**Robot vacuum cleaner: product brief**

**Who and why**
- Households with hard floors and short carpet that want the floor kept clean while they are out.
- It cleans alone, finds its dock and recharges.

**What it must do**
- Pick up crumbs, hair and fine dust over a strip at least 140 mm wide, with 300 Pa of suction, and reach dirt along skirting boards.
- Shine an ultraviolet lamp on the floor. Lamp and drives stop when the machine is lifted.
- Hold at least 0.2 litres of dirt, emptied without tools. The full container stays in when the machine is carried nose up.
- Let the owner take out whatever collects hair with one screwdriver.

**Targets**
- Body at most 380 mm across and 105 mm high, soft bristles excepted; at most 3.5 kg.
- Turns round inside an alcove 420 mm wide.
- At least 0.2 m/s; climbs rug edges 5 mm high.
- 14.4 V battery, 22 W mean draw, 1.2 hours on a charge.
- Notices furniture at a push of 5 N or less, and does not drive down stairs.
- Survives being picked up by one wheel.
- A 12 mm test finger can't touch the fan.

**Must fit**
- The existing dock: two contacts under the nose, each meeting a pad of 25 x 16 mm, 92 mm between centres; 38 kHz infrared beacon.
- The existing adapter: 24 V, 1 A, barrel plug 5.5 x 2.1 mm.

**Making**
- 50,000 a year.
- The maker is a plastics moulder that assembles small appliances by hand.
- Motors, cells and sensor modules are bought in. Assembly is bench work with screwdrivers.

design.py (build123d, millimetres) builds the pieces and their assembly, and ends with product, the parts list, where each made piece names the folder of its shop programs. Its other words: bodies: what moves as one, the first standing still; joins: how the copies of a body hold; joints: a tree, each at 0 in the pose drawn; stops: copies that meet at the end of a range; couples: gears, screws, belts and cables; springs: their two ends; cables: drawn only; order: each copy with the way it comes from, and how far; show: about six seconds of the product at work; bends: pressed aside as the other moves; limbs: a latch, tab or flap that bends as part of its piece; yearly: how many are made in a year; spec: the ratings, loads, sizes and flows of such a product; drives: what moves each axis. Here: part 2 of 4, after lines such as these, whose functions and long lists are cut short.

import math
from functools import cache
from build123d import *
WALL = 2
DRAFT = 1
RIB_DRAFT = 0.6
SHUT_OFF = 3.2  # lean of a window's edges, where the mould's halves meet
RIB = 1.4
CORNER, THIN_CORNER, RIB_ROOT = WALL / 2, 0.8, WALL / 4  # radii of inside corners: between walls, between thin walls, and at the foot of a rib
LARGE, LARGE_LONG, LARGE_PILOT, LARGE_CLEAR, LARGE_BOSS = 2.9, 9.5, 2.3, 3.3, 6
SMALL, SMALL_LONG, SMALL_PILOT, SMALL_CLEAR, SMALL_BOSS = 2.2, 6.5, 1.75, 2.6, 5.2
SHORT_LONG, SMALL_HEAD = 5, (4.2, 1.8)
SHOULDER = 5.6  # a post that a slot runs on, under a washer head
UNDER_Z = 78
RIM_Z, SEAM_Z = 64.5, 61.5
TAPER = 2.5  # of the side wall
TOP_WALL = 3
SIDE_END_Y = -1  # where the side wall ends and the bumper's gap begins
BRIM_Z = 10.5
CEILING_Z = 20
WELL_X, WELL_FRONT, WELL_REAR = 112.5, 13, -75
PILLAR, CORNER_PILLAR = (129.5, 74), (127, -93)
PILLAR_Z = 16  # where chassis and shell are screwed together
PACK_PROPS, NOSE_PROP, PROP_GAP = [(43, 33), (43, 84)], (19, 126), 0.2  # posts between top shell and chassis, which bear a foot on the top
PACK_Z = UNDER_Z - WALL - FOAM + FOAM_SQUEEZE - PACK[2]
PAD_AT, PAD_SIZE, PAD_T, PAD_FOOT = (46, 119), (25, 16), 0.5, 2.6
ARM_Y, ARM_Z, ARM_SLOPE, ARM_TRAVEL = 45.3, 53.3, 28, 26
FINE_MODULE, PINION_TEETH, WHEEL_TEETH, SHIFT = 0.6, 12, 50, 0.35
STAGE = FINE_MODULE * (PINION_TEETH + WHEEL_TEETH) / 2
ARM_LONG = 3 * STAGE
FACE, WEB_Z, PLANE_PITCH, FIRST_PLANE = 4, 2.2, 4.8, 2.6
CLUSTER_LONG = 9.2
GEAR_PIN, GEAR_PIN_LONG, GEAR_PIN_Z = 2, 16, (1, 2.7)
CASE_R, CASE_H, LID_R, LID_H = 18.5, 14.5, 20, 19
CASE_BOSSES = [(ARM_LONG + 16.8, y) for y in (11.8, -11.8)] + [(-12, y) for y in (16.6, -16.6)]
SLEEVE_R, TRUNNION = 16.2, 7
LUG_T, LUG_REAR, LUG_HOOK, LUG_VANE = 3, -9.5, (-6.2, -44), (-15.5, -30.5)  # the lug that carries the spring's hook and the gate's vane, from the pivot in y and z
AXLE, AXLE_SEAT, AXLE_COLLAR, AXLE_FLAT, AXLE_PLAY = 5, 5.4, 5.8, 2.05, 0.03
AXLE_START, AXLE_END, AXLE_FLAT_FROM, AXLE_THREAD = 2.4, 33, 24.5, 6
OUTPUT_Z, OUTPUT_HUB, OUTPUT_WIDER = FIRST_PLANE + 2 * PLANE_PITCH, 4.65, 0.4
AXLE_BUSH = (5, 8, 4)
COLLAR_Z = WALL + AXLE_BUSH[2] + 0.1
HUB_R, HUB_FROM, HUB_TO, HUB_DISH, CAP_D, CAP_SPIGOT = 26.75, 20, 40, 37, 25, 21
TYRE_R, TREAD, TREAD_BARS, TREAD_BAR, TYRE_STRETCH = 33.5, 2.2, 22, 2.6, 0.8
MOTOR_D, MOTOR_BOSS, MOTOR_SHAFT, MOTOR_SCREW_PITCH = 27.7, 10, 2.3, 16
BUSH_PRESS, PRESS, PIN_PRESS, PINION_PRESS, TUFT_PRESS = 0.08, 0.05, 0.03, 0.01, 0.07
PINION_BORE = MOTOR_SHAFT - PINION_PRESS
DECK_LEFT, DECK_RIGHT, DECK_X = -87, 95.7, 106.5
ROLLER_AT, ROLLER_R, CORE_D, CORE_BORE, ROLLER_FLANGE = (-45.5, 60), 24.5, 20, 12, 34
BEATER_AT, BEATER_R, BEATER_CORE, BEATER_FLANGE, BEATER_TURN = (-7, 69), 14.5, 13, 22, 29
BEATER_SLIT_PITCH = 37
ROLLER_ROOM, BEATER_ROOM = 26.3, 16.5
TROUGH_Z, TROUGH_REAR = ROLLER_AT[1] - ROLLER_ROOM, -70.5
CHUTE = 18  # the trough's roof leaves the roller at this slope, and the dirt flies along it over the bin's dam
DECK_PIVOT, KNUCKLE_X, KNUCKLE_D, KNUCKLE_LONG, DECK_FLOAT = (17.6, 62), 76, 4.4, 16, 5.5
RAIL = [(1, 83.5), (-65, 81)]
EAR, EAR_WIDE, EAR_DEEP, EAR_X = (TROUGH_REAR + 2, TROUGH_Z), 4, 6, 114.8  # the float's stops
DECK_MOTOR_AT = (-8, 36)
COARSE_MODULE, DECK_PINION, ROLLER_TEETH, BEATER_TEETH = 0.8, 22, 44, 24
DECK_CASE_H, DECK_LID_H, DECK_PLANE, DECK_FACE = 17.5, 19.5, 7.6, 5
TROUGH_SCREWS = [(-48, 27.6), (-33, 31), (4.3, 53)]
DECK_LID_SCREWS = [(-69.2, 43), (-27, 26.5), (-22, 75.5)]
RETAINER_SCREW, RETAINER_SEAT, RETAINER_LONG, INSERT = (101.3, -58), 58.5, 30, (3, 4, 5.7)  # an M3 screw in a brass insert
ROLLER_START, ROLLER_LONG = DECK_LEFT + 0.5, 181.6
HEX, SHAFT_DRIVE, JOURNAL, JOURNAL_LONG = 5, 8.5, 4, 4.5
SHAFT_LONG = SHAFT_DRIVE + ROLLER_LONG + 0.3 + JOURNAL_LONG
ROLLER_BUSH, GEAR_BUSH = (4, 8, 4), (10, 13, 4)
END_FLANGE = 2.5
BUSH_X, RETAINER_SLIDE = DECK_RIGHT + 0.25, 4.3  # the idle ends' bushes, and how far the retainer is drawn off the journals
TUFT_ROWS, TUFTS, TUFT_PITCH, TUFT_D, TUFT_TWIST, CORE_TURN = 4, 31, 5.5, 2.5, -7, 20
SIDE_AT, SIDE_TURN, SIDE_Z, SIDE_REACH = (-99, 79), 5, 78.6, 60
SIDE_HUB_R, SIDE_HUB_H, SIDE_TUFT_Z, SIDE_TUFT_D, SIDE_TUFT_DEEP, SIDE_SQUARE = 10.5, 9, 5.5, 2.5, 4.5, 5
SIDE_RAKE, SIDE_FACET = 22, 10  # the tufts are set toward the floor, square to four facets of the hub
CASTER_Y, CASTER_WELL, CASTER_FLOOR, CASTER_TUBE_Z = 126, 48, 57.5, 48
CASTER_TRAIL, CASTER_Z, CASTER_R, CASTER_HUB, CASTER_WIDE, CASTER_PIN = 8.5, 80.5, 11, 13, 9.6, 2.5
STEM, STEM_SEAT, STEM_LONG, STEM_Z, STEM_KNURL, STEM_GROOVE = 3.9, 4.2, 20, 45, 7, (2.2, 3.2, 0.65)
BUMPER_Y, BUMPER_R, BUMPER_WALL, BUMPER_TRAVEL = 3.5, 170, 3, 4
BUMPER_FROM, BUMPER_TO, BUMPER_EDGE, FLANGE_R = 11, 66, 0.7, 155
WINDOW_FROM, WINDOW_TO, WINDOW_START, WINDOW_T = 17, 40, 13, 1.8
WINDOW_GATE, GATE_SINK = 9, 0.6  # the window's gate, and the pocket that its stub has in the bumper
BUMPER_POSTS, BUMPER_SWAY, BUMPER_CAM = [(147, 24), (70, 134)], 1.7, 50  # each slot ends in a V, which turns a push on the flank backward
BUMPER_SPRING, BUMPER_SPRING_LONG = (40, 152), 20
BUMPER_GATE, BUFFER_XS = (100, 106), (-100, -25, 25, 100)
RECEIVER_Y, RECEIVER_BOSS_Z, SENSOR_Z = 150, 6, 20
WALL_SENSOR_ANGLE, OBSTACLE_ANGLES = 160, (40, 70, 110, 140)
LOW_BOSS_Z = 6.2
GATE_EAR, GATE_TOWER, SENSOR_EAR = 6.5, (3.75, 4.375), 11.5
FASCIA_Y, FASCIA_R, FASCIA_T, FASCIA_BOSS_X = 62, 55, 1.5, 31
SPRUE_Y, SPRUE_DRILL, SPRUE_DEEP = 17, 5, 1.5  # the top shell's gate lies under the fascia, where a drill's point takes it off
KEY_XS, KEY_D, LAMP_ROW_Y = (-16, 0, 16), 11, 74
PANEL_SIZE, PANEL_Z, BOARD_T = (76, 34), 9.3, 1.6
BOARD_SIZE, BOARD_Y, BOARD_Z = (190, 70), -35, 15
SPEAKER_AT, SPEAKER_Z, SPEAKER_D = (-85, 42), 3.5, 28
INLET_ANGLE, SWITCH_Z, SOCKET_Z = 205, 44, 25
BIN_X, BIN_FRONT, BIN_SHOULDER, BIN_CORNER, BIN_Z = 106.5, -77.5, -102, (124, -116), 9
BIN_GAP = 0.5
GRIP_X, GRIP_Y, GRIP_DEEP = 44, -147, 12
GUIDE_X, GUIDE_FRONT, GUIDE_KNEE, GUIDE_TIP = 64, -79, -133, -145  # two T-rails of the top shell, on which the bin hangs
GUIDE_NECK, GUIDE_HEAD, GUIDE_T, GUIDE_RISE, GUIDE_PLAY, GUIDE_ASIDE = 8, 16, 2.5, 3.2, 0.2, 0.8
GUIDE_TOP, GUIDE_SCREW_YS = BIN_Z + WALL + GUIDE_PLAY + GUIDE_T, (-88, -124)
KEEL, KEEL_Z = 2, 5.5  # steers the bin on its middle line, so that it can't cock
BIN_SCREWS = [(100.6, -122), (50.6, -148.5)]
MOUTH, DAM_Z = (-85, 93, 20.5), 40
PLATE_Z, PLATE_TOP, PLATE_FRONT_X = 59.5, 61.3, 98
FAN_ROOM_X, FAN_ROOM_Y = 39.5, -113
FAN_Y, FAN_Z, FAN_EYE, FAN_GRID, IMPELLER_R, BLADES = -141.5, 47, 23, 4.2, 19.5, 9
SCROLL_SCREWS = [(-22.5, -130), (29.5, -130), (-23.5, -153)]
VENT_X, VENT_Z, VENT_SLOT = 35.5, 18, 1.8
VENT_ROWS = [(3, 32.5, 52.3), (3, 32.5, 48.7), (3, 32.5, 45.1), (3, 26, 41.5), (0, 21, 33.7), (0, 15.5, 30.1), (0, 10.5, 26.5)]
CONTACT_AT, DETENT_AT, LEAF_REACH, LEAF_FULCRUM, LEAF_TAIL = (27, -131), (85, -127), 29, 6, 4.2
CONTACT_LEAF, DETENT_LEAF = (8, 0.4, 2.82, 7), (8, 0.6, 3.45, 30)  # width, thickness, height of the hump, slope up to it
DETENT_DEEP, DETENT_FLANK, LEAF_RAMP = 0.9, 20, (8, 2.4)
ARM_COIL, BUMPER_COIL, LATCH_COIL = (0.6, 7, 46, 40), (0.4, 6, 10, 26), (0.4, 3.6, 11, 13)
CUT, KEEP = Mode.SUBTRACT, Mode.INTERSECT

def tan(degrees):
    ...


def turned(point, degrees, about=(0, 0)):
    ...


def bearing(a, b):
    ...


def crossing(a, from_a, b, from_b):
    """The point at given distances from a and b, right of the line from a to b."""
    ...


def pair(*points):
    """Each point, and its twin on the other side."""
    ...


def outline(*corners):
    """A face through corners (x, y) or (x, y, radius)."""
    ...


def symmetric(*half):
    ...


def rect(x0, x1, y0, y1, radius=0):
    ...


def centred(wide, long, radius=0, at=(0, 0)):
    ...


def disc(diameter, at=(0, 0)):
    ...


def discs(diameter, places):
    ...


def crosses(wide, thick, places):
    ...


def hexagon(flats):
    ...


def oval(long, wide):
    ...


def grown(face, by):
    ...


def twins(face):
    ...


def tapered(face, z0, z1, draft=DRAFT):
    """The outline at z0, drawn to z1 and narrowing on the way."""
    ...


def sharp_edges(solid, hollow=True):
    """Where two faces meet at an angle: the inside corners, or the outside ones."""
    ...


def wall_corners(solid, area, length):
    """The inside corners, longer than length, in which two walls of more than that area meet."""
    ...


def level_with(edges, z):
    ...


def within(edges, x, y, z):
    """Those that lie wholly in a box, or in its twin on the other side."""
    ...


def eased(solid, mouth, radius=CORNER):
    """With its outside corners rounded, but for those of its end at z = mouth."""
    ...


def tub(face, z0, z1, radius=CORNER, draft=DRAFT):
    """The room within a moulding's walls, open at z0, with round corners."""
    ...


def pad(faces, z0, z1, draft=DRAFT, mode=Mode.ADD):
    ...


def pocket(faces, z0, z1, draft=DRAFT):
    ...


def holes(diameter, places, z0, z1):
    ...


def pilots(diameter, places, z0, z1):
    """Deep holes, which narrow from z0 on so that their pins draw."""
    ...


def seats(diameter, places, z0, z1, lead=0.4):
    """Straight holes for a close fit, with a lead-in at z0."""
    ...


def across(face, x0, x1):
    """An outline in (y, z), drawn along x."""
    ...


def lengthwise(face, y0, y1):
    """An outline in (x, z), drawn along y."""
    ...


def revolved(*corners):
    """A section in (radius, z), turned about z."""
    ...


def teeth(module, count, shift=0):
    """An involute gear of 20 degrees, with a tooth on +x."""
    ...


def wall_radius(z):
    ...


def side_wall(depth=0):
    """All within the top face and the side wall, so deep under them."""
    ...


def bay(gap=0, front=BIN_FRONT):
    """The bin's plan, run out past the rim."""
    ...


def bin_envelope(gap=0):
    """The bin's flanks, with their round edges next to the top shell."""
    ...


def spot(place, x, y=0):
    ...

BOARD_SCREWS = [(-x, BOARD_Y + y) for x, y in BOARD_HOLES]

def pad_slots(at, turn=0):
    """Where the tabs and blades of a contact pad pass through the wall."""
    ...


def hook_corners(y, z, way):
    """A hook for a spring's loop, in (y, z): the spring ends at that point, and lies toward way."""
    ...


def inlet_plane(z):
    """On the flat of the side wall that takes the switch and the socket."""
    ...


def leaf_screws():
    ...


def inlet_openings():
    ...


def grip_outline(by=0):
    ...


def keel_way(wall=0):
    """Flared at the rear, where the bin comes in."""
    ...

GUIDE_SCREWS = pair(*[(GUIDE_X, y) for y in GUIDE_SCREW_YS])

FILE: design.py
def make_top_shell():
    floor = FASCIA_T + WALL
    room, slide_z = side_wall(WALL) & tapered(centred(400, 400), TOP_WALL, UNDER_Z, 0), BIN_Z - BIN_GAP
    pillars, posts = pair(PILLAR, CORNER_PILLAR), pair(*BUMPER_POSTS)
    gate_screws = pair((BUMPER_GATE[0], BUMPER_GATE[1] - GATE_EAR))
    sleeves = pair((FASCIA_BOSS_X, FASCIA_Y))
    with BuildPart() as inner:
        pad(bay(BIN_GAP + 1.9), 1, SEAM_Z, RIB_DRAFT)
        pocket(rect(-130, 130, WELL_REAR - 4, -60), SEAM_Z, CEILING_Z - WALL - 0.3, RIB_DRAFT)
        pocket(bay(BIN_GAP), SEAM_Z, 0.5, RIB_DRAFT)
        ribs = [centred(RIB, 92, at=(x, -122.5)) for x in (-97, 97)] + [centred(RIB, 71, at=(x, -112)) for x in (-38, 38)] + [centred(2 * BIN_X + 2, RIB, at=(0, GUIDE_SCREW_YS[0]))]
        pad([*ribs, keel_way(RIB), grip_outline(1.6)], 1, slide_z, RIB_DRAFT)
        pocket(keel_way(), slide_z, 0.5, RIB_DRAFT)
        pocket([centred(GUIDE_NECK + 0.4, 4, at=at) for at in pair((GUIDE_X, GUIDE_SCREW_YS[0]))], slide_z, LOW_BOSS_Z, 0)
        pocket([centred(5, 18, at=(x, -82)) for x in (CONTACT_AT[0], -CONTACT_AT[0])], CEILING_Z, 4.5)  # ways for the fan's leads
        add(inlet_plane(SOCKET_Z).location * tapered(rect(-11, 11, -30, SEAM_Z - SOCKET_Z - 4), -WALL, 0, 0))
        add(side_wall(1), mode=KEEP)
    with BuildPart() as shell:
        add(side_wall())
        add(room, mode=CUT)
        pocket(centred(400, 400), SEAM_Z, UNDER_Z, 0)
        add(bin_envelope(BIN_GAP), mode=CUT)
        pocket(rect(-200, 200, SIDE_END_Y + 0.5, 200), SEAM_Z, BRIM_Z, RIB_DRAFT)
        add(inner.part)
        pocket(grip_outline(), slide_z, 0)
        add(inlet_openings(), mode=CUT)

        # fascia seat, keys and lamps
        pad(disc(2 * (FASCIA_R + WALL) + 0.5, (0, FASCIA_Y)), 1, floor, 0)
        pocket(disc(2 * FASCIA_R + 0.9, (0, FASCIA_Y)), 0, FASCIA_T, 0)
        pad(discs(8.6, sleeves), floor, PANEL_Z, RIB_DRAFT)
        pocket(discs(SMALL_BOSS + 0.6, sleeves), FASCIA_T, PANEL_Z, RIB_DRAFT)
        holes(KEY_D + 1, [(x, FASCIA_Y) for x in KEY_XS], 0, floor)
        holes(3, [(x, LAMP_ROW_Y) for x in KEY_XS], 0, floor)
        pad(disc(18, (0, SPRUE_Y)), floor, floor + 1.2, 45)
        add(Pos(0, SPRUE_Y, FASCIA_T) * revolved((0, 0), (SPRUE_DRILL / 2, 0), (0, SPRUE_DEEP)), mode=CUT)

        # posts that stand just clear of the battery's well and of the main board's screws
        pad(crosses(8, 1.8, pair(*PACK_PROPS)), TOP_WALL, PACK_Z - WALL - PROP_GAP, RIB_DRAFT)
        pad(crosses(5.6, 1.8, BOARD_SCREWS), TOP_WALL, BOARD_Z - BOARD_T - SMALL_HEAD[1] - PROP_GAP, RIB_DRAFT)

        # screw bosses, and the bumper's posts, spring seats and gates
        pad(discs(LARGE_BOSS + 0.3, pillars), WALL, PILLAR_Z)
        pad(crosses(12, RIB, pillars + posts), WALL, BUMPER_FROM - 0.1, RIB_DRAFT)
        pad(discs(SHOULDER + 0.2, posts), WALL, BUMPER_FROM + WALL + 0.25, RIB_DRAFT)
        pilots(LARGE_PILOT, pillars, PILLAR_Z, WALL + 0.5)
        pilots(LARGE_PILOT, posts, BUMPER_FROM + WALL + 0.25, WALL)
        for x, y in pair((BUMPER_SPRING[0], BUMPER_SPRING[1] - BUMPER_SPRING_LONG)):
            half = BUMPER_COIL[1] / 2 + 0.2
            pad(Pos(x, y + 0.07) * symmetric((half, 0), (half, 6), (half + 1.6, 6), (half + 1.6, -1.8)), WALL, BUMPER_FROM + 5, RIB_DRAFT)
            pad(centred(2 * half + 1, RIB, at=(x, y + 4)), WALL, BUMPER_FROM + 1 - BUMPER_COIL[1] / 2 - 0.05, RIB_DRAFT)
        low_bosses = gate_screws + leaf_screws() + GUIDE_SCREWS
        pad(discs(SMALL_BOSS, low_bosses) + [centred(12, RIB, at=at) for at in pair(BUMPER_GATE, (GUIDE_X, GUIDE_SCREW_YS[1]))], WALL, LOW_BOSS_Z)
        holes(SMALL_PILOT, low_bosses, LOW_BOSS_Z, 1.1)

        # each leaf bends over a rib, between two lugs that keep it in line
        for (x, y), (wide, *_) in zip(leaf_screws(), [CONTACT_LEAF] * 2 + [DETENT_LEAF] * 2):
            pad(centred(wide + 4, RIB, at=(x, y - LEAF_FULCRUM)), WALL, LOW_BOSS_Z + 1.2, RIB_DRAFT)
            pocket(centred(wide + 0.5, 4, at=(x, y - LEAF_FULCRUM)), LOW_BOSS_Z + 1.2, LOW_BOSS_Z, RIB_DRAFT)

        # the speaker's ring and sound holes
        pad(disc(SPEAKER_D + 3, SPEAKER_AT), TOP_WALL, SPEAKER_Z + 2, 0)
        holes(SPEAKER_D + 0.3, [SPEAKER_AT], SPEAKER_Z + 2, SPEAKER_Z)
        holes(SPEAKER_D - 4, [SPEAKER_AT], SPEAKER_Z, WALL)
        holes(3, [SPEAKER_AT] + [turned((SPEAKER_AT[0] + r, SPEAKER_AT[1]), 360 * k / n, SPEAKER_AT) for r, n in ((5, 6), (10, 12)) for k in range(n)], 0, WALL)

        # round corners of the bin's bay and its ribs
        fillet([e for e in wall_corners(shell.part, 250, 10) if e.geom_type != GeomType.CIRCLE and e.center().Y < WELL_REAR + 5], THIN_CORNER)
    return shell.part


def hanger_z(y):
    """The face of the bin's slots that bears on the guides. Its draft takes up the play as the bin goes home."""
    return BIN_Z + WALL - (y - GUIDE_KNEE) * tan(RIB_DRAFT)


def guide_plan(wide, nose, tip, front=GUIDE_FRONT, draft=0):
    """Pointed toward the rear."""
    return symmetric((wide / 2 + (front - GUIDE_KNEE) * tan(draft), front), (wide / 2, GUIDE_KNEE), (nose / 2, tip))


def over_guide():
    """All beyond a guide's upper face, which rises at the nose like a ski."""
    nose = GUIDE_TOP + GUIDE_RISE
    return across(outline((-40, GUIDE_TOP), (GUIDE_KNEE, GUIDE_TOP), (GUIDE_TIP, nose), (-180, nose), (-180, 50), (-40, 50)), -40, 40)


def make_bin_guide():
    # Its nose catches a bin that is offered 5 too low, 18 before the bin meets the leaves
    nose, screws = GUIDE_TOP + GUIDE_RISE, [(0, y) for y in GUIDE_SCREW_YS]
    under = [(y, hanger_z(y) + GUIDE_PLAY) for y in (GUIDE_FRONT + 1, GUIDE_KNEE)]
    with BuildPart() as guide:
        pad(guide_plan(GUIDE_HEAD, 4, GUIDE_TIP), nose, BIN_Z)
        add(across(outline(*under, (GUIDE_TIP, nose - 1), (GUIDE_TIP, nose), (GUIDE_FRONT + 1, nose)), -20, 20), mode=KEEP)
        pad(guide_plan(GUIDE_NECK, 2.4, GUIDE_TIP + 4, GUIDE_FRONT - 0.5), nose, LOW_BOSS_Z)
        add(over_guide(), mode=CUT)
        pocket(guide_plan(GUIDE_NECK - 3, 1.6, GUIDE_KNEE - 4, GUIDE_FRONT - 2.2), nose, LOW_BOSS_Z + 1.8)
        holes(SMALL_CLEAR, screws, LOW_BOSS_Z, LOW_BOSS_Z + 1.8)
    return guide.part


def make_fascia():
    # The tinted disc round the keys
    bosses = pair((FASCIA_BOSS_X, 0))
    with BuildPart() as fascia:
        with BuildSketch():
            Circle(FASCIA_R)
            with Locations(*[(x, 0) for x in KEY_XS]):
                Circle(KEY_D / 2 + 0.3, mode=CUT)
        extrude(amount=FASCIA_T)
        pad(discs(SMALL_BOSS, bosses), FASCIA_T, PANEL_Z, RIB_DRAFT)
        holes(SMALL_PILOT + 0.1, bosses, PANEL_Z, FASCIA_T)
    return fascia.part


def make_keypad():
    # Three keys on a mat; each plunger stands just clear of a 5 mm tactile switch
    mat, keys = FASCIA_T + WALL, [(x, 0) for x in KEY_XS]
    with BuildPart() as keypad:
        pad(centred(2 * FASCIA_BOSS_X + 14, 16, 4), mat, mat + 1, 0)
        pad(discs(KEY_D, keys), mat, 0.4, 2)
        pocket(discs(KEY_D - 2.4, keys), mat + 1, 2.2, 2)
        pad(discs(3.6, keys), 2.2, PANEL_Z - 5.4, 2)
        holes(8.4, pair((FASCIA_BOSS_X, 0)), mat, mat + 1)
    return keypad.part


def bumper_skin(depth=0):
    radius = BUMPER_R - depth
    low = BUMPER_FROM + min(depth, WALL)
    solid = revolved((0, low), (radius - (BUMPER_TO - low) * tan(TAPER), low, max(BUMPER_WALL - depth, 0)), (radius + 4 * tan(TAPER), BUMPER_TO + 4), (0, BUMPER_TO + 4))
    return Pos(0, BUMPER_Y) * solid


def window_band(gap=0):
    """The band across the nose, with its round ends cut toward the centre."""
    half, middle = (WINDOW_TO - WINDOW_FROM) / 2 + gap, (WINDOW_TO + WINDOW_FROM) / 2
    first, inner, outer = WINDOW_START + math.degrees((half - gap) / BUMPER_R), half - 18 * tan(6), half + 12 * tan(6)
    section = outline((150, middle - inner), (180, middle - outer), (180, middle + outer), (150, middle + inner))
    band = Solid.revolve(Plane.XZ * section, 180 - 2 * first, Axis.Z).rotate(Axis.Z, first)
    end = Solid.make_cone(inner, outer, 30, Plane((150, 0, middle), x_dir=(0, 0, 1), z_dir=(1, 0, 0)))
    ends = [end.rotate(Axis.Z, angle) for angle in (first, 180 - first)]
    return Pos(0, BUMPER_Y) * band.fuse(*ends)


def window_seat():
    # The rebate that the window is bonded into, and the opening behind it
    relief = symmetric((WINDOW_GATE / 2 + 4, WINDOW_TO - 1), (WINDOW_GATE / 2 + 1, WINDOW_TO + GATE_SINK + 0.4))
    rebate = window_band(0.15) + Plane.XZ.offset(-BUMPER_Y - BUMPER_R).location * tapered(relief, 0, 6, 6)
    return [rebate - bumper_skin(WINDOW_T + 0.05), window_band(-3) - bumper_skin(BUMPER_WALL)]


SENSOR_PLACES = [Location((0, BUMPER_Y)) * Rot(0, 0, angle) * Location((FLANGE_R + 3.5, 0, 0), -90) for angle in (WALL_SENSOR_ANGLE, *OBSTACLE_ANGLES)]


def make_bumper():
    flange = BUMPER_FROM + WALL
    posts = pair(*BUMPER_POSTS)
    sensor_screws = [spot(place, SENSOR_EAR) for place in SENSOR_PLACES]
    half, point = SHOULDER / 2 + BUMPER_SWAY, -SHOULDER / 2 / math.sin(math.radians(BUMPER_CAM))
    end = SHOULDER / 2 + BUMPER_TRAVEL
    slot = outline((0, point, 0.5), (half, point + half / tan(BUMPER_CAM)), (half, end, 0.5), (-half, end, 0.5), (-half, point + half / tan(BUMPER_CAM)))
    nose = symmetric((SENSOR_EAR + 4, RECEIVER_Y - 10, 20), (BUMPER_SPRING[0] - 5, BUMPER_SPRING[1]), (BUMPER_SPRING[0] - 5, 162))  # deepest where a pull bends it most
    with BuildPart() as bumper:
        add(bumper_skin())
        add(bumper_skin(BUMPER_WALL), mode=CUT)
        pad(rect(-200, 200, BUMPER_Y + 0.6, 200), BUMPER_FROM, BUMPER_TO, RIB_DRAFT, KEEP)
        chamfer([e for e in bumper.edges().group_by(Axis.Z)[-1] if e.length > 100], BUMPER_EDGE)
        add(window_seat(), mode=CUT)

        # the flange under the shell's brim, with its slots, spring pegs and vanes
        pocket(disc(2 * FLANGE_R, (0, BUMPER_Y)), BUMPER_FROM, flange, 0)
        ears = [rect(BUMPER_POSTS[0][0] - 8, 158, BUMPER_POSTS[0][1] - 7, BUMPER_POSTS[0][1] + 12, 3), rect(BUMPER_POSTS[1][0] - 8, BUMPER_POSTS[1][0] + 8, BUMPER_POSTS[1][1] - 7, 148, 3),
                centred(10, 6, at=(BUMPER_SPRING[0], BUMPER_SPRING[1] + 3)), centred(4.4, 16, 1, BUMPER_SPRING)]
        pad([f for ear in ears for f in twins(ear)] + [nose], BUMPER_FROM, flange, 0)
        pocket([Pos(*at) * slot for at in posts], BUMPER_FROM, flange, 0)
        pad(twins(rect(BUMPER_GATE[0] - RIB / 2, BUMPER_GATE[0] + RIB / 2, BUMPER_GATE[1] + 1, 128)), BUMPER_FROM, flange + 4.5, RIB_DRAFT)
        pad(disc(SMALL_BOSS + 0.4, (SENSOR_EAR, RECEIVER_Y)), BUMPER_FROM, RECEIVER_BOSS_Z)
        holes(SMALL_PILOT, [(SENSOR_EAR, RECEIVER_Y)], flange, RECEIVER_BOSS_Z + 1.9)
        pad(discs(SMALL_BOSS, sensor_screws) + [place * centred(12, RIB) for place in SENSOR_PLACES], flange, SENSOR_Z)
        pilots(SMALL_PILOT, sensor_screws, SENSOR_Z, flange)
    return bumper.part


def make_bumper_window():
    with BuildPart() as window:
        add(window_band() & bumper_skin())
        add(bumper_skin(WINDOW_T), mode=CUT)
    return window.part


# Wheel modules: x runs from the pivot to the axle, z outward along the pivot

def arm_outline(radius):
    return rect(-radius, ARM_LONG + radius, -radius, radius, radius)


def motor_seat(at, turn):
    """The holes for a can motor's boss and its two M2.5 screws."""
    holes(MOTOR_BOSS + 0.1, [at], 0, WALL)
    holes(2.8, motor_screws(at, turn), 0, WALL)


def motor_screws(at, turn):
    return [turned((at[0] + side * MOTOR_SCREW_PITCH / 2, at[1]), turn, at) for side in (1, -1)]


def make_gear_case(side=1):
    pins = [(STAGE, 0), (2 * STAGE, 0)]

    def level(y, z):
        return turned((-y, -z), ARM_SLOPE)

    with BuildPart() as case:
        pad(arm_outline(CASE_R), CASE_H, 0)
        pad(discs(SMALL_BOSS + 0.3, CASE_BOSSES), CASE_H, 3)
        (hook_y, hook_z), (vane_y, vane_z) = LUG_HOOK, LUG_VANE
        corners = [(vane_y, -11), LUG_VANE, (LUG_REAR, vane_z), (LUG_REAR, hook_z + 8), (hook_y, hook_z + 4), *hook_corners(*LUG_HOOK, -1)[:-1], (hook_y + 4, hook_z + 0.3), (3, -17)]
        pad(outline(*[level(*corner) for corner in corners]), CASE_H, CASE_H - LUG_T, 0)
        add(tub(arm_outline(CASE_R - 1.9), CASE_H, WALL), mode=CUT)
        pilots(SMALL_PILOT, CASE_BOSSES, CASE_H, 4.5)

        # the sleeve round the motor is the arm's inner pivot
        pad(disc(2 * SLEEVE_R + 2.6), 0, -0.8, 0)
        pad(disc(2 * SLEEVE_R + 0.05), 0, -7)
        add(tub(disc(MOTOR_D + 0.7), -7, 0, THIN_CORNER), mode=CUT)
        motor_seat((0, 0), 90)

        # seats of the gear pins and of the axle's bush
        for k, at in enumerate(pins):
            pad(disc(5.2, at), WALL, FIRST_PLANE + k * PLANE_PITCH + WEB_Z - 0.15)
            holes(GEAR_PIN - PIN_PRESS, [at], CASE_H, GEAR_PIN_Z[k])
        pocket(disc(GEAR_PIN + 0.25, pins[1]), FIRST_PLANE + PLANE_PITCH + WEB_Z, GEAR_PIN_Z[1] + 3.5)
        pad(disc(AXLE_BUSH[1] + 3.6, (ARM_LONG, 0)), WALL, WALL + AXLE_BUSH[2])
        seats(AXLE_BUSH[1] - BUSH_PRESS, [(ARM_LONG, 0)], WALL + AXLE_BUSH[2], WALL)
        if side < 0:
            mirror(about=Plane.XZ, mode=Mode.REPLACE)
    return case.part


def make_gear_lid():
    inside, axle = LID_H - WALL, [(ARM_LONG, 0)]
    with BuildPart() as lid:
        pad(arm_outline(LID_R), CASE_H, LID_H)
        pad(discs(SMALL_BOSS + 0.3, CASE_BOSSES), CASE_H, CASE_H + WALL, 0)
        pocket(arm_outline(CASE_R - 1.4), CASE_H, inside, 0)
        pilots(4.8, CASE_BOSSES, LID_H, CASE_H + WALL)
        holes(SMALL_CLEAR, CASE_BOSSES, CASE_H + WALL, CASE_H)
        pad(disc(5.2, (STAGE, 0)), inside, FIRST_PLANE + CLUSTER_LONG + 0.15)
        pad(disc(5.2, (2 * STAGE, 0)), inside, FIRST_PLANE + PLANE_PITCH + CLUSTER_LONG + 0.15, 0)
        pad(disc(5.2, (2 * STAGE, 0)), LID_H, LID_H + 0.9, 0)
        pilots(GEAR_PIN + 0.18, [(STAGE, 0)], FIRST_PLANE + CLUSTER_LONG + 0.15, inside + 0.5)
        holes(GEAR_PIN + 0.05, [(2 * STAGE, 0)], FIRST_PLANE, LID_H)
        pad(disc(12), LID_H, LID_H + 1.3, 0)
        pad(disc(TRUNNION + 0.05), LID_H, LID_H + 5, RIB_DRAFT)
        pocket(disc(TRUNNION - 3), inside, LID_H + 3.5)
        pad(discs(AXLE_BUSH[1] + 3.8, axle), LID_H, inside + AXLE_BUSH[2] + 1)
        seats(AXLE_BUSH[1] - BUSH_PRESS, axle, inside, inside + AXLE_BUSH[2])
        holes(AXLE + 0.8, axle, inside, inside + AXLE_BUSH[2] + 1)
    return lid.part


def fine_gear(wider=0):
    """The large gear of a stage, thinned to a web within its rim."""
    pad(teeth(FINE_MODULE, WHEEL_TEETH, -SHIFT), -wider, FACE + wider, 0)
    pocket(disc(FINE_MODULE * (WHEEL_TEETH - 7)), -wider, WEB_Z, 0)


def make_motor_pinion(bore=PINION_BORE):
    # Steel, moulded from powder, sintered and reamed. Behind it acetal meshes with nylon throughout, and each gear case takes 1 g of PAO grease
    with BuildPart() as pinion:
        pad(teeth(FINE_MODULE, PINION_TEETH, SHIFT), 0, PLANE_PITCH, 0)
        holes(bore, [(0, 0)], 0, PLANE_PITCH)
    return pinion.part


def make_cluster_gear():
    with BuildPart() as gear:
        fine_gear()
        pad(teeth(FINE_MODULE, PINION_TEETH, SHIFT), FACE, CLUSTER_LONG, 0)
        holes(GEAR_PIN + 0.1, [(0, 0)], 0, CLUSTER_LONG)
    return gear.part


def make_output_gear():
    with BuildPart() as gear:
        fine_gear(OUTPUT_WIDER)
        pad(disc(10), 0, WEB_Z, 0)
        pad(disc(8.6), FACE, OUTPUT_HUB, 0)
        seats(AXLE_SEAT - 0.08, [(0, 0)], 0, OUTPUT_HUB, 0.15)
    return gear.part


def make_wheel_axle():
    # A collar between bush and gear, a knurl under the gear, and two flats and an M2.5 thread for the hub
    r, seat, collar, seat_end = (AXLE - AXLE_PLAY) / 2, AXLE_SEAT / 2, AXLE_COLLAR / 2, OUTPUT_Z + OUTPUT_HUB - 0.2
    with BuildPart() as axle:
        add(revolved((0, AXLE_START), (r - 0.3, AXLE_START), (r, AXLE_START + 0.3), (r, COLLAR_Z), (collar, COLLAR_Z), (collar, OUTPUT_Z), (seat, OUTPUT_Z),
                     (seat, seat_end - 0.4), (r, seat_end), (r, AXLE_END - 0.3), (r - 0.3, AXLE_END), (0, AXLE_END)))
        pocket(twins(rect(AXLE_FLAT, AXLE, -AXLE, AXLE)), AXLE_END, AXLE_FLAT_FROM, 0)
        holes(2.5, [(0, 0)], AXLE_END, AXLE_END - AXLE_THREAD)
        holes(2.05, [(0, 0)], AXLE_END, AXLE_END - AXLE_THREAD - 1.5)
    return axle.part


def make_wheel_hub():
    lean, floor = (HUB_TO - HUB_FROM) * tan(0.8), AXLE_END + WALL
    boss_z = AXLE_FLAT_FROM + 0.3
    with BuildPart() as hub:
        add(revolved((0, AXLE_END), (CAP_SPIGOT / 2 + 1.5, AXLE_END), (CAP_SPIGOT / 2 + 2, HUB_DISH - WALL), (19.5, HUB_DISH - WALL), (21, HUB_TO - WALL),
                     (HUB_R - WALL - lean, HUB_TO - WALL), (HUB_R - WALL + 0.2, HUB_FROM), (HUB_R, HUB_FROM), (HUB_R - lean, HUB_TO, 0.8), (19, HUB_TO, 1),
                     (17.5, HUB_DISH, 1), (CAP_SPIGOT / 2, HUB_DISH), (CAP_SPIGOT / 2, floor), (0, floor)))
        with BuildPart(mode=Mode.PRIVATE) as ribs:
            with PolarLocations(0, 6):
                pad(rect(4, HUB_R - 1, -0.75, 0.75), HUB_DISH - 1, HUB_FROM + 5, RIB_DRAFT)
                pad(rect(19.5, HUB_R - 1, -0.75, 0.75), HUB_TO - 1, HUB_DISH - 1, 0)
            holes(CAP_SPIGOT + 1, [(0, 0)], HUB_TO, AXLE_END + 1)
        add(ribs.part)
        with PolarLocations(0, 12, 15):  # splines that bite into the tyre
            pad(rect(HUB_R - 1, HUB_R + 0.6, -0.8, 0.8), HUB_FROM, HUB_TO - 3)
        pad(disc(9.6), AXLE_END, boss_z)
        pocket((disc(AXLE + 0.2) & centred(2 * AXLE_FLAT + 0.24, 2 * AXLE)).face(), boss_z, AXLE_END, RIB_DRAFT)
        holes(2.8, [(0, 0)], AXLE_END, floor)
    return hub.part


def make_hub_cap():
    r, spigot = CAP_D / 2, (CAP_SPIGOT + 0.4) / 2
    with BuildPart() as cap:
        add(revolved((0, 2.7), (r - 3, 2.5, 6), (r, 1, 0.8), (r, 0), (spigot, 0), (spigot, -1.5), (spigot - 0.3, -1.8), (spigot - 1.3, -1.8), (spigot - 1.4, 0.9, 0.5), (0, 1.2)))
    return cap.part


def make_tyre():
    base, middle = TYRE_R - TREAD, (HUB_FROM + HUB_TO) / 2
    with BuildPart() as tyre:
        add(revolved((HUB_R - TYRE_STRETCH, HUB_FROM), (base, HUB_FROM), (base, middle - 1.2), (TYRE_R - 0.5, middle - 1.2),
                     (TYRE_R - 0.5, middle + 1.2), (base, middle + 1.2), (base, HUB_TO), (HUB_R - TYRE_STRETCH, HUB_TO)))
        bar = symmetric((TREAD_BAR / 2 + 0.4, base - 0.5), (TREAD_BAR / 2 - 0.2, TYRE_R, 0.5))
        for edge, stagger in ((HUB_FROM, 0), (HUB_TO, 180 / TREAD_BARS)):
            with PolarLocations(0, TREAD_BARS, stagger):
                pad(bar, middle, edge, 0)
    return tyre.part


# Brush deck. The gear case's x and y are the robot's -y and z, and its z runs outward

DECK_CLUSTER_AT = crossing(DECK_MOTOR_AT, STAGE, ROLLER_AT, COARSE_MODULE * (DECK_PINION + ROLLER_TEETH) / 2)
IDLER_AT = crossing(DECK_CLUSTER_AT, COARSE_MODULE * (DECK_PINION + BEATER_TEETH) / 2, BEATER_AT, COARSE_MODULE * BEATER_TEETH)
GEAR_HUB, GEAR_STUB = GEAR_BUSH[0] - 0.14, ROLLER_BUSH[0] - 0.12
GEARS_FROM, GEARS_TO = DECK_PLANE - 0.15, DECK_PLANE + DECK_FACE + 0.55


def on_case(*places):
    return [(-p[0], *p[1:]) for p in places]


DECK_MOTOR_TURN = bearing(*on_case(DECK_MOTOR_AT, DECK_CLUSTER_AT)) + 90


def deck_case_outline():
    return outline(*on_case((-70, 24, 3), (10, 22, 4), (10, 74, 3), (*RAIL[0], 3), (*RAIL[1], 3), (-75, 73, 3), (-75, 62, 3)))


def make_deck_gear_case():
    cluster, idler, motor = on_case(DECK_CLUSTER_AT, IDLER_AT, DECK_MOTOR_AT)
    outputs, lid_screws = on_case(ROLLER_AT, BEATER_AT), on_case(*DECK_LID_SCREWS)
    with BuildPart() as case:
        pad(deck_case_outline(), DECK_CASE_H, 0, RIB_DRAFT)
        add(tub(grown(deck_case_outline(), -1.8), DECK_CASE_H, WALL, THIN_CORNER, RIB_DRAFT), mode=CUT)
        pad(discs(SMALL_BOSS - 0.4, lid_screws), WALL, DECK_CASE_H, RIB_DRAFT)
        pilots(SMALL_PILOT, lid_screws, DECK_CASE_H, DECK_CASE_H - 8)
        pad(discs(GEAR_BUSH[1] + 4.2, outputs), WALL, GEARS_FROM)
        fillet([e for e in level_with(sharp_edges(case.part), WALL) if e.is_closed and e.radius > GEAR_BUSH[1] / 2], THIN_CORNER)
        seats(GEAR_BUSH[1] - BUSH_PRESS, outputs, GEARS_FROM, GEARS_FROM - GEAR_BUSH[2], 1.1)
        pocket(discs(GEAR_BUSH[0] + 1, outputs), GEARS_FROM, 0)
        pad(disc(5.2, cluster), WALL, FIRST_PLANE + WEB_Z - 0.15)
        pad(disc(4.8, idler), WALL, GEARS_FROM)
        holes(GEAR_PIN - PIN_PRESS, [cluster, idler], DECK_CASE_H, GEAR_PIN_Z[0])
        motor_seat(motor, DECK_MOTOR_TURN)
        holes(SMALL_CLEAR, on_case(*TROUGH_SCREWS), 0, WALL)
    return case.part


def make_deck_gear_lid():
    pins, outputs = on_case(DECK_CLUSTER_AT, IDLER_AT), on_case(ROLLER_AT, BEATER_AT)
    with BuildPart() as lid:
        pad(deck_case_outline(), DECK_CASE_H, DECK_LID_H, 0)
        pad(discs(5.4, pins) + discs(ROLLER_BUSH[1] + 4, outputs), DECK_CASE_H, GEARS_TO)
        pilots(GEAR_PIN + 0.15, pins, GEARS_TO, DECK_CASE_H)
        seats(ROLLER_BUSH[1] - BUSH_PRESS, outputs, GEARS_TO, GEARS_TO + ROLLER_BUSH[2], 1.1)
        holes(SMALL_CLEAR, on_case(*DECK_LID_SCREWS), DECK_CASE_H, DECK_LID_H)
        pad(centred(EAR_WIDE, EAR_DEEP, at=(-EAR[0], EAR[1] - EAR_DEEP / 2)), DECK_LID_H, EAR_X + DECK_LEFT)
    return lid.part


def make_deck_cluster():
    top = DECK_PLANE + DECK_FACE + 0.4 - FIRST_PLANE
    with BuildPart() as gear:
        fine_gear()
        pad(teeth(COARSE_MODULE, DECK_PINION), FACE, top, 0)
        pocket(disc(COARSE_MODULE * (DECK_PINION - 6)), top, FACE)
        pad(disc(6), FACE, top)
        holes(GEAR_PIN + 0.1, [(0, 0)], 0, top)
    return gear.part


def coarse_gear(count, hub):
    """A gear of the deck's second stage, with its web on z = 0."""
    pad(teeth(COARSE_MODULE, count), 0, DECK_FACE, 0)
    pocket(disc(COARSE_MODULE * (count - 6)), DECK_FACE, WALL, 0)
    pad(disc(hub), WALL, DECK_FACE + 0.4, DRAFT)

def make_idler_gear():
    with BuildPart() as gear:
        coarse_gear(BEATER_TEETH, 6)
        holes(GEAR_PIN + 0.1, [(0, 0)], 0, DECK_FACE + 0.4)
    return gear.part


def make_socket_gear(count):
    # Drives a roller's hexagon shaft
    with BuildPart() as gear:
        coarse_gear(count, GEAR_HUB)
        pad(disc(GEAR_HUB), 0, -DECK_PLANE, 0.5)
        pad(disc(GEAR_STUB), DECK_FACE, DECK_FACE + 4.2, 0.5)
        pocket(hexagon(HEX + 0.3), -DECK_PLANE, 0.6, 0.5)
        pocket(disc(4.6), 0.6, DECK_FACE - 1.4, 0)
    return gear.part


def trough_section(wall, slope=CHUTE):
    """The room of both rollers and of the chute behind them, grown by a wall."""
    chute = Location(ROLLER_AT, slope) * rect(-80, 0, -ROLLER_ROOM - wall, 30)
    return disc(2 * (ROLLER_ROOM + wall), ROLLER_AT) + disc(2 * (BEATER_ROOM + wall), BEATER_AT) + chute


def make_deck_trough():
    y, z = DECK_PIVOT
    section = (trough_section(WALL) - trough_section(0)) & rect(TROUGH_REAR, 20, 0, z)
    with BuildPart() as trough:
        add(across(section, DECK_LEFT, DECK_RIGHT - 0.2))
        pad(rect(DECK_LEFT - 0.5, DECK_RIGHT - 1, TROUGH_REAR, TROUGH_REAR + 1.8), CEILING_Z + 3.5, CEILING_Z)  # the deck rests on this rib
        fillet([e for e in sharp_edges(trough.part) if e.length > ROLLER_LONG / 2 and e.center().Y > TROUGH_REAR + 1], CORNER)
        pad(rect(DECK_RIGHT - 1, DECK_X, TROUGH_REAR, ROLLER_AT[0]), TROUGH_Z, TROUGH_Z - WALL, 0)  # the retainer stands on this shelf
        add(across(section & rect(BEATER_AT[0] - 3, BEATER_AT[0] + 3, 0, z), DECK_RIGHT - 1, DECK_RIGHT + 3))  # and is set by this tongue
        # the chute's cheek, the deck's ear, bosses and hinge knuckles
        cheek = outline((DECK_RIGHT - WALL, TROUGH_Z), (DECK_RIGHT, TROUGH_Z), (DECK_RIGHT - 0.18, CEILING_Z), (DECK_RIGHT - WALL - 0.18, CEILING_Z))
        add(lengthwise(cheek, TROUGH_REAR, ROLLER_AT[0] + 6) & across(trough_section(WALL), DECK_RIGHT - 5, DECK_X))
        pad(rect(DECK_RIGHT - 1, EAR_X, TROUGH_REAR, TROUGH_REAR + EAR_WIDE), TROUGH_Z, TROUGH_Z - EAR_DEEP)
        pad(disc(2 * INSERT[1] + 0.2, RETAINER_SCREW), TROUGH_Z - WALL, TROUGH_Z - 9)
        holes(INSERT[1], [RETAINER_SCREW], TROUGH_Z, TROUGH_Z - 9)
        room = across(trough_section(1), DECK_LEFT - 1, DECK_X)
        for at in TROUGH_SCREWS:
            add(tapered(rect(DECK_LEFT - 0.5, DECK_LEFT + 7, at[0] - 2.3, at[0] + 2.3), min(at[1] + 6, z - 1), at[1] - 2.4) - room)
        pocket(rect(DECK_LEFT - 2, DECK_LEFT, -90, 20), 0, 70, 0)
        add([across(disc(SMALL_PILOT, at), DECK_LEFT, DECK_LEFT + 5.8) for at in TROUGH_SCREWS], mode=CUT)
        for x in (KNUCKLE_X, -KNUCKLE_X):
            add(across(rect(8.6, y, z - 1.5, z + 1.5), x - 3.2, x + 3.2))
            add(across(disc(KNUCKLE_D, DECK_PIVOT), x - KNUCKLE_LONG / 2, x + KNUCKLE_LONG / 2))
    return trough.part


def retainer_openings():
    """The seats of the two bushes, and the slot for the trough's tongue."""
    tongue = rect(BEATER_AT[0] - 3.2, BEATER_AT[0] + 3.2, BEATER_AT[1] - BEATER_ROOM - WALL - 0.2, BEATER_AT[1] - BEATER_ROOM + 0.5)
    return [across(f, DECK_RIGHT - 1, BUSH_X + ROLLER_BUSH[2]) for f in (*discs(ROLLER_BUSH[1] - BUSH_PRESS, (ROLLER_AT, BEATER_AT)), tongue)]


def make_roller_retainer():
    """With its screw out it is drawn off the journals and lifted, and the rollers follow."""
    (x, y), recess_z = RETAINER_SCREW, 74.5
    side_view = outline((-80, TROUGH_Z), (14, TROUGH_Z), (14, 69.7), (*RAIL[0], 3), (*RAIL[1], 3), (-80, 69))
    with BuildPart() as retainer:
        pad(rect(DECK_RIGHT, DECK_X + 0.3, -73.5, 10), TROUGH_Z, 90, RIB_DRAFT)
        hollow = [tapered(rect(DECK_RIGHT + 3.3, DECK_X - 1.6, y + 8.2, 8), TROUGH_Z, 90, RIB_DRAFT) & across(side_view.translate((0, -2.3)), 90, 120)]
        hollow += [tapered(rect(DECK_RIGHT + 2, DECK_X - 1.6, *ends), TROUGH_Z, z - WALL, RIB_DRAFT)
                   for *ends, z in ((-71.5, y - 7.2, recess_z), (-71, y - 3.7, RETAINER_SEAT), (y + 3.7, y + 9.2, RETAINER_SEAT))]
        add([eased(room, TROUGH_Z, THIN_CORNER) for room in hollow], mode=CUT)
        for axis_y, axis_z in (ROLLER_AT, BEATER_AT):  # ribs that the bushes seat on
            pad([rect(DECK_RIGHT + 2, BUSH_X + ROLLER_BUSH[2] + 1.6, axis_y + aside - 1, axis_y + aside + 1) for aside in (-3.5, 3.5)], 84, axis_z - 5, RIB_DRAFT)
        add(across(side_view, 90, 120), mode=KEEP)
        add(tub(centred(7.2, 11.6, at=(x, y)), RAIL[0][1], RETAINER_SEAT, RIB_ROOT, RIB_DRAFT), mode=CUT)
        pocket(centred(7.2, 4.6, at=(x, y - 9.7)), RAIL[0][1], recess_z, RIB_DRAFT)
        pilots(INSERT[0] + 0.9, [RETAINER_SCREW], RETAINER_SEAT, TROUGH_Z)
        add(retainer_openings(), mode=CUT)
    return retainer.part


# Rollers: z runs from the driven end's flange to the idle end

def make_roller_shaft():
    end, r = SHAFT_LONG - SHAFT_DRIVE, (JOURNAL - AXLE_PLAY) / 2
    with BuildPart() as shaft:
        pad(hexagon(HEX), -SHAFT_DRIVE, end - JOURNAL_LONG, 0)
        add(revolved((0, end - JOURNAL_LONG), (r, end - JOURNAL_LONG), (r, end - 0.4), (r - 0.4, end), (0, end)))
    return shaft.part


def make_beater():
    first, last, bow = 9, ROLLER_LONG - 9, 0.5
    r, flange, collar = BEATER_CORE / 2, BEATER_FLANGE / 2, 8.3

    def blade(z, lean):
        return Pos(0, 0, z) * outline((r - 1, -1.5), (BEATER_R, lean - 0.65), (BEATER_R, lean + 0.65), (r - 1, 1.5))

    with BuildPart() as beater:
        end = [(0, 0), (flange - 0.3, 0), (flange, END_FLANGE / 2), (flange - 0.3, END_FLANGE), (r + 0.3, END_FLANGE + 0.4), (r + 0.3, 4.6), (collar, 4.9), (collar, 6.6), (r, 7)]
        add(revolved(*end, *[(x, ROLLER_LONG - z) for x, z in reversed(end)]))
        for k in range(4):
            vane = Solid.make_loft([blade(z, lean).outer_wire() for z, lean in ((first, -bow), (ROLLER_LONG / 2, bow), (last, -bow))], ruled=True)
            slits = [ROLLER_LONG / 2 + (n - 1.5) * BEATER_SLIT_PITCH + (4 if k % 2 else -2) for n in range(4)]
            add(vane.cut(*[lengthwise(outline((BEATER_R - 4, z - 0.55), (BEATER_R + 1, z - 0.7), (BEATER_R + 1, z + 0.7), (BEATER_R - 4, z + 0.55)), -3, 3) for z in slits]).rotate(Axis.Z, 90 * k))
        pocket(hexagon(HEX), 0, ROLLER_LONG, 0)
    return beater.part


def tuft_places():
    """Each tuft's angle and z: rows that sweep back from the middle like a chevron."""
    steps = [k - (TUFTS - 1) / 2 for k in range(TUFTS)]
    return [(360 * row / TUFT_ROWS + TUFT_TWIST * abs(step), ROLLER_LONG / 2 + TUFT_PITCH * step) for row in range(TUFT_ROWS) for step in steps]


def make_roller_core():
    with BuildPart() as core:
        with BuildSketch(Plane.XY.offset(END_FLANGE)):
            Circle(CORE_D / 2)
            Circle(CORE_BORE / 2, mode=CUT)
        extrude(amount=ROLLER_LONG - 2 * END_FLANGE)
        with Locations(*[Location((0, 0, z), angle) for angle, z in tuft_places()]):
            add(across(disc(TUFT_D), CORE_BORE / 2 - 1, CORE_D), mode=CUT)
    return core.part


def make_roller_end():
    spigot = (CORE_BORE - 0.15) / 2
    with BuildPart() as end:
        add(revolved((0, 0), (ROLLER_FLANGE / 2, 0), (ROLLER_FLANGE / 2, END_FLANGE, 0.8), (spigot, END_FLANGE), (spigot, END_FLANGE + 3), (spigot - 0.4, END_FLANGE + 6), (0, END_FLANGE + 6)))
        pocket(hexagon(HEX - PRESS), 0, END_FLANGE + 3, 0)
        pocket(hexagon(HEX + 0.5), END_FLANGE + 6, END_FLANGE + 3)
    return end.part


def make_roller_tuft():
    # A bundle of nylon bristles that fans out along the roller
    root, wide = CORE_D / 2, TUFT_PITCH / 2
    half = [(root, 1.1), (ROLLER_R, wide - 0.4), (ROLLER_R, 0.3)]
    with BuildPart() as tuft:
        add(across(disc(TUFT_D + TUFT_PRESS), CORE_BORE / 2 + 0.4, root + 0.5))
        add(lengthwise(outline(*half, (root + 5, 0), *[(r, -z) for r, z in reversed(half)]), -0.9, 0.9))
    return tuft.part


# Side brush and caster

SIDE_FACET_PLANE = Plane((SIDE_FACET, 0, SIDE_TUFT_Z), x_dir=(0, 1, 0), z_dir=Vector(1, 0, 0).rotate(Axis.Y, -SIDE_RAKE))


def make_side_hub(drilled=True):
    r, top = SIDE_HUB_R, SIDE_HUB_H
    with BuildPart() as hub:
        add(revolved((r - 2, 0), (r + 1.7, 0), (r + 1.7, 1.4), (r, 1.6), (r - 0.3, top, 1.8), (0, top), (0, top - 2), (r - 2.9, top - 2)))
        pad(disc(9.8), top - 1, 0)
        with PolarLocations(0, 4):
            pad(rect(4, r - 1.9, -2.15, 2.15), top - 1, 1.2)
            add(SIDE_FACET_PLANE.location * tapered(rect(-8, 8, -2.5, 8), 0, 3, 0), mode=CUT)
            if drilled:
                add(SIDE_FACET_PLANE.location * tapered(disc(SIDE_TUFT_D), 1, -SIDE_TUFT_DEEP, 0), mode=CUT)
        pocket(centred(SIDE_SQUARE + 0.25, SIDE_SQUARE + 0.25), 0, top - 4, RIB_DRAFT)
        holes(6.4, [(0, 0)], top, top - 2.4)
        holes(2.8, [(0, 0)], 0, top)
    return hub.part


def make_side_tuft():
    root, spread = disc(SIDE_TUFT_D + TUFT_PRESS), 11
    with BuildPart() as tuft:
        add(SIDE_FACET_PLANE.location * tapered(root, 0.1 - SIDE_TUFT_DEEP, 0.5, 0))
        add(Solid.make_loft([SIDE_FACET_PLANE.offset(z) * face.outer_wire() for z, face in ((0.5, root), (spread, oval(8, 4.4)))]))
        for level, count in ((-1, 4), (0, 5), (1, 4)):
            for k in range(count):
                y = (k - (count - 1) / 2) * 1.4
                start = SIDE_FACET_PLANE.from_local_coords((y, level * 1.15, spread - 0.5))
                reach = SIDE_REACH - 2 * abs(y) + 2 * level - 2 * (k % 2)
                path = Edge.make_three_point_arc(start, ((start.X + reach) / 2, 2.1 * y, start.Z + 3 + 1.2 * level), (reach, 3.8 * y, start.Z - 1 + 3.5 * level))
                add(Solid.sweep(Face(Wire.make_circle(0.55, Plane(path @ 0, z_dir=path % 0))), path))
    return tuft.part


def make_caster_swivel():
    """z as in the robot, about the stem."""
    floor, half = CASTER_Z - CASTER_R - 0.8, CASTER_WIDE / 2 + 0.4
    slot = rect(-CASTER_TRAIL - CASTER_R - 0.6, -CASTER_TRAIL + CASTER_R + 0.6, -half, half, 4)
    with BuildPart() as swivel:
        pad(disc(CASTER_WELL - 1.2), UNDER_Z, UNDER_Z - WALL, 0)
        pad(grown(slot, 1.6), UNDER_Z - WALL, floor - 1.7)
        fillet(sharp_edges(swivel.part), THIN_CORNER)
        pad(disc(8.2), floor - 1.7, CASTER_FLOOR + 0.1)
        cheek = outline((-CASTER_TRAIL - 7, UNDER_Z), (-CASTER_TRAIL, CASTER_Z + 5.6, 4), (-CASTER_TRAIL + 7, UNDER_Z))
        for side in (1, -1):
            add(lengthwise(cheek, -12, 12) & tapered(centred(30, 3.8, at=(-CASTER_TRAIL, side * (half + 1.9))), UNDER_Z, 90))
        add(tub(slot, UNDER_Z, floor, THIN_CORNER), mode=CUT)
        pocket(centred(1.8, 7, 0.8, (CASTER_WELL / 2 - 4.5, 0)), UNDER_Z, UNDER_Z - WALL, 0)
        add(lengthwise(disc(CASTER_PIN - PRESS, (-CASTER_TRAIL, CASTER_Z)), -12, 12), mode=CUT)
        seats(STEM_SEAT - 0.08, [(0, 0)], CASTER_FLOOR + 0.1, STEM_Z + STEM_LONG + 0.5)
    return swivel.part


def make_caster_stem():
    # Knurled in the swivel; its groove takes a DIN 6799 clip of 3.2
    r, seat, (groove_z, groove, wide) = STEM / 2, STEM_SEAT / 2, STEM_GROOVE
    with BuildPart() as stem:
        add(revolved((0, 0), (r - 0.3, 0), (r, 0.3), (r, groove_z), (groove / 2, groove_z), (groove / 2, groove_z + wide), (r, groove_z + wide),
                     (r, STEM_LONG - STEM_KNURL - 0.3), (seat, STEM_LONG - STEM_KNURL), (seat, STEM_LONG - 0.4), (seat - 0.4, STEM_LONG), (0, STEM_LONG)))
    return stem.part


def make_caster_roller():
    r, half, bore = CASTER_HUB / 2, CASTER_WIDE / 2, CASTER_PIN / 2 + 0.08
    with BuildPart() as roller:
        side = [(bore, half), (2.7, half), (2.85, 1), (4.75, 1), (4.9, half - 0.4), (r - 0.1, half - 0.4, 0.5)]
        add(revolved(*side, (r, 0), *[(c[0], -c[1], *c[2:]) for c in reversed(side)]))
    return roller.part


def make_caster_tyre():
    bore, half = CASTER_HUB / 2 - 0.2, CASTER_WIDE / 2 - 0.9
    with BuildPart() as tyre:
        add(revolved((bore, -half), (CASTER_R, -half, 3.4), (CASTER_R, half, 3.4), (bore, half)))
    return tyre.part


# Bin

def vent_outline(gap=0):
    """The exhaust panel, in (x, z)."""
    return symmetric((VENT_X + gap, SEAM_Z + 2), (VENT_X - 0.8 + gap, VENT_Z - gap, 23))


def plate_seat():
    return tapered(rect(-PLATE_FRONT_X - 0.4, PLATE_FRONT_X + 0.4, BIN_FRONT - 5, BIN_FRONT + 2), SEAM_Z + 1, PLATE_Z, SHUT_OFF)


def bin_openings():
    """The mouth toward the rollers, high in the front wall so that this is a dam, and the room of each guide's head."""
    front, tip, roof = BIN_FRONT + 10, GUIDE_TIP - 0.6, GUIDE_TOP + GUIDE_RISE + 0.7
    side_view = outline((tip, hanger_z(tip)), (front, hanger_z(front)), (front, roof + (front - tip) * tan(RIB_DRAFT)), (tip, roof))
    slot = across(side_view, -20, 20) & tapered(guide_plan(GUIDE_HEAD + 2 * GUIDE_ASIDE, 6, tip - 0.1, front + 1, RIB_DRAFT), 0, 30, 0)
    slot = slot.solid().fillet(THIN_CORNER, [e for e in slot.edges() if abs((e % 0.5).Y) > 0.5])
    return [lengthwise(rect(*MOUTH, DAM_Z, 2), BIN_FRONT - WALL - 0.6, front), *[Pos(x, 0) * slot for x in (GUIDE_X, -GUIDE_X)]]


def make_bin_body():
    # In use its roof is uppermost, and the plate is its floor: 0.23 litres lie under the dam, 0.35 when heaped toward the rear
    bosses, floor = pair(*BIN_SCREWS), BIN_Z + WALL
    room = tapered(bay(-WALL), SEAM_Z, floor, RIB_DRAFT)
    room = room.fillet(1.8, [e for e in room.edges().group_by(Axis.Z)[0] if -135 < e.center().Y < BIN_FRONT - 5]) & side_wall(WALL)
    (ramp, rise), tracks = LEAF_RAMP, [x for x, _ in pair(CONTACT_AT, DETENT_AT)]
    wedge = outline((BIN_FRONT, BIN_Z - 1), (BIN_FRONT, BIN_Z + rise), (BIN_FRONT - ramp, BIN_Z), (BIN_FRONT - ramp, BIN_Z - 1))
    with BuildPart() as inner:
        pad(symmetric((FAN_ROOM_X + 2.3, FAN_ROOM_Y, 4.3), (FAN_ROOM_X + 2.3, -172)), floor - 1, PLATE_Z, RIB_DRAFT)
        pocket(symmetric((FAN_ROOM_X + 1, FAN_ROOM_Y - 1.8, 3), (FAN_ROOM_X + 1, -175)), PLATE_Z, floor - 1, RIB_DRAFT)
        pad(discs(8.8, bosses), floor - 1, PLATE_Z - 8, RIB_DRAFT)
        pad(discs(LARGE_BOSS + 0.2, bosses), PLATE_Z - 8, PLATE_Z)
        pad(grip_outline(-BIN_GAP), floor - 1, GRIP_DEEP + WALL)
        pad(centred(24, 2, at=(0, -wall_radius(VENT_Z - 2) + WALL + 3.1)), floor - 1, VENT_Z + 3)  # backs the exhaust panel
        tunnel = guide_plan(GUIDE_HEAD + 2 * GUIDE_ASIDE + 4, 8.6, GUIDE_TIP - 2.6, BIN_FRONT - 1.5, RIB_DRAFT)
        pad([Pos(x, 0) * tunnel for x in (GUIDE_X, -GUIDE_X)], floor - 1, MOUTH[2] - 0.4)
        pad([centred(15, 8, at=at) for at in pair(DETENT_AT)], floor - 1, floor + DETENT_DEEP, 30)
        add([across(wedge.translate((-1, WALL)), x - 7.5, x + 7.5) for x in tracks])
        add(side_wall(1), mode=KEEP)
    with BuildPart() as body:
        add([bin_envelope() & side_wall(), tapered(grip_outline(-BIN_GAP), BIN_Z, 0) & side_wall()])
        add(eased(room, SEAM_Z), mode=CUT)
        add(inner.part)
        add(tub((grip_outline(-BIN_GAP - WALL) & disc(2 * (wall_radius(BIN_Z) - WALL))).face(), 0, GRIP_DEEP), mode=CUT)  # fingers hook in here, level with the guides
        pocket(grip_outline(-BIN_GAP - WALL + 0.1), 0, 3.5)
        add([plate_seat(), lengthwise(vent_outline(0.15), -175, -158), *bin_openings()], mode=CUT)
        pocket(discs(5.6, bosses), BIN_Z, PLATE_Z - 9.6, RIB_DRAFT)
        pilots(LARGE_PILOT, bosses, PLATE_Z, PLATE_Z - 10)
        fillet([e for e in wall_corners(body.part, 140, 10) if e.center().Y < BIN_SHOULDER - 1 and not e.is_closed], RIB_ROOT)
        corners = sharp_edges(body.part)
        ramps = within(corners, (0, BIN_X), (BIN_FRONT - 3, BIN_FRONT - WALL), (floor + 1, floor + rise + 1))
        fillet([e for e in level_with(corners, floor) if e.is_closed] + ramps, RIB_ROOT)

        # on its roof: the keel, the slits for the guides' necks, ramps that lead the leaves on, their grooves and pads
        pad(symmetric((KEEL / 2 - 0.4, BIN_FRONT - 1), (KEEL / 2, BIN_FRONT - 5), (KEEL / 2, GRIP_Y - 1)), BIN_Z, KEEL_Z, RIB_DRAFT)
        slit = guide_plan(GUIDE_NECK + 2 * GUIDE_ASIDE, 3.4, GUIDE_TIP + 2, BIN_FRONT + 1)
        pocket([Pos(x, 0) * slit for x in (GUIDE_X, -GUIDE_X)], BIN_Z, floor + 1)
        add([across(wedge, x - 5.5, x + 5.5) for x in tracks], mode=CUT)
        for x, y in pair((DETENT_AT[0], DETENT_AT[1] + 0.45)):
            add(across(outline((y, BIN_Z + DETENT_DEEP), *[(y + side * DETENT_DEEP / tan(DETENT_FLANK), BIN_Z) for side in (1, -1)]), x - 5.5, x + 5.5), mode=CUT)
        for at in pair(CONTACT_AT):
            pocket(centred(PAD_SIZE[1] + 0.4, PAD_SIZE[0] + 3.2, at=at), BIN_Z, BIN_Z + PAD_T, 0)
            pocket(pad_slots(at, 90), BIN_Z, floor, 0)
    return body.part


def make_exhaust_panel():
    with BuildPart() as panel:
        add(lengthwise(vent_outline(), -175, -150) & (side_wall(0.4) - side_wall(WALL + 0.05)))
        add(lengthwise(vent_outline(2), -175, -150) & (side_wall(WALL + 0.05) - side_wall(WALL + 1.1)))  # laps behind the wall
        pocket(centred(100, 400), SEAM_Z, UNDER_Z, 0)
        for inner, outer, z in VENT_ROWS:
            slots = twins(rect(inner, outer, z - VENT_SLOT / 2, z + VENT_SLOT / 2, 0.8)) if inner else [centred(2 * outer, VENT_SLOT, 0.8, (0, z))]
            add([lengthwise(slot, -175, -150) for slot in slots], mode=CUT)
    return panel.part


def make_bin_plate():
    # Parts what the rollers sweep in from the air that the nozzle draws, and carries the fan
    with BuildPart() as plate:
        pad((disc(2 * (wall_radius(PLATE_Z) - WALL - 0.25)) & bay(-WALL - 0.25)).face(), PLATE_Z, PLATE_TOP, 0)
        fillet(sharp_edges(plate.part, hollow=False).filter_by(Axis.Z), CORNER)
        pad(rect(-PLATE_FRONT_X, PLATE_FRONT_X, BIN_FRONT - 4, BIN_FRONT), PLATE_Z, PLATE_TOP, 0)
        pocket((rect(-VENT_X - 2.5, VENT_X + 2.5, -175, -150) - disc(2 * (wall_radius(PLATE_Z) - WALL - 1.3))).face(), PLATE_Z, PLATE_TOP, 0)
        holes(FAN_EYE, [(0, FAN_Y)], PLATE_Z, PLATE_TOP)
        bars = [centred(FAN_EYE + 1, RIB, at=(0, FAN_Y + k * FAN_GRID)) for k in range(-2, 3)]
        pad([*bars, centred(RIB, FAN_EYE + 1, at=(0, FAN_Y))], PLATE_Z, PLATE_TOP, 0)  # stops the tip of a jointed test finger short of the blades
        holes(LARGE_CLEAR, pair(*BIN_SCREWS), PLATE_Z, PLATE_TOP)
        holes(SMALL_CLEAR, SCROLL_SCREWS, PLATE_Z, PLATE_TOP)
    return plate.part


def clean_room(by=0):
    """The way of the clean air from filter to fan, within the wall that the cover sets on the plate."""
    plan = symmetric((95.3, BIN_FRONT - WALL), (95.3, -105), (90.5, -114.5), (71, -128.5), (40.2, -128.5), (40.2, -149), (17, -161.7))
    return grown(plan, by) if by else plan


def gasket_outlines():
    return clean_room(WALL), clean_room(-1.4)
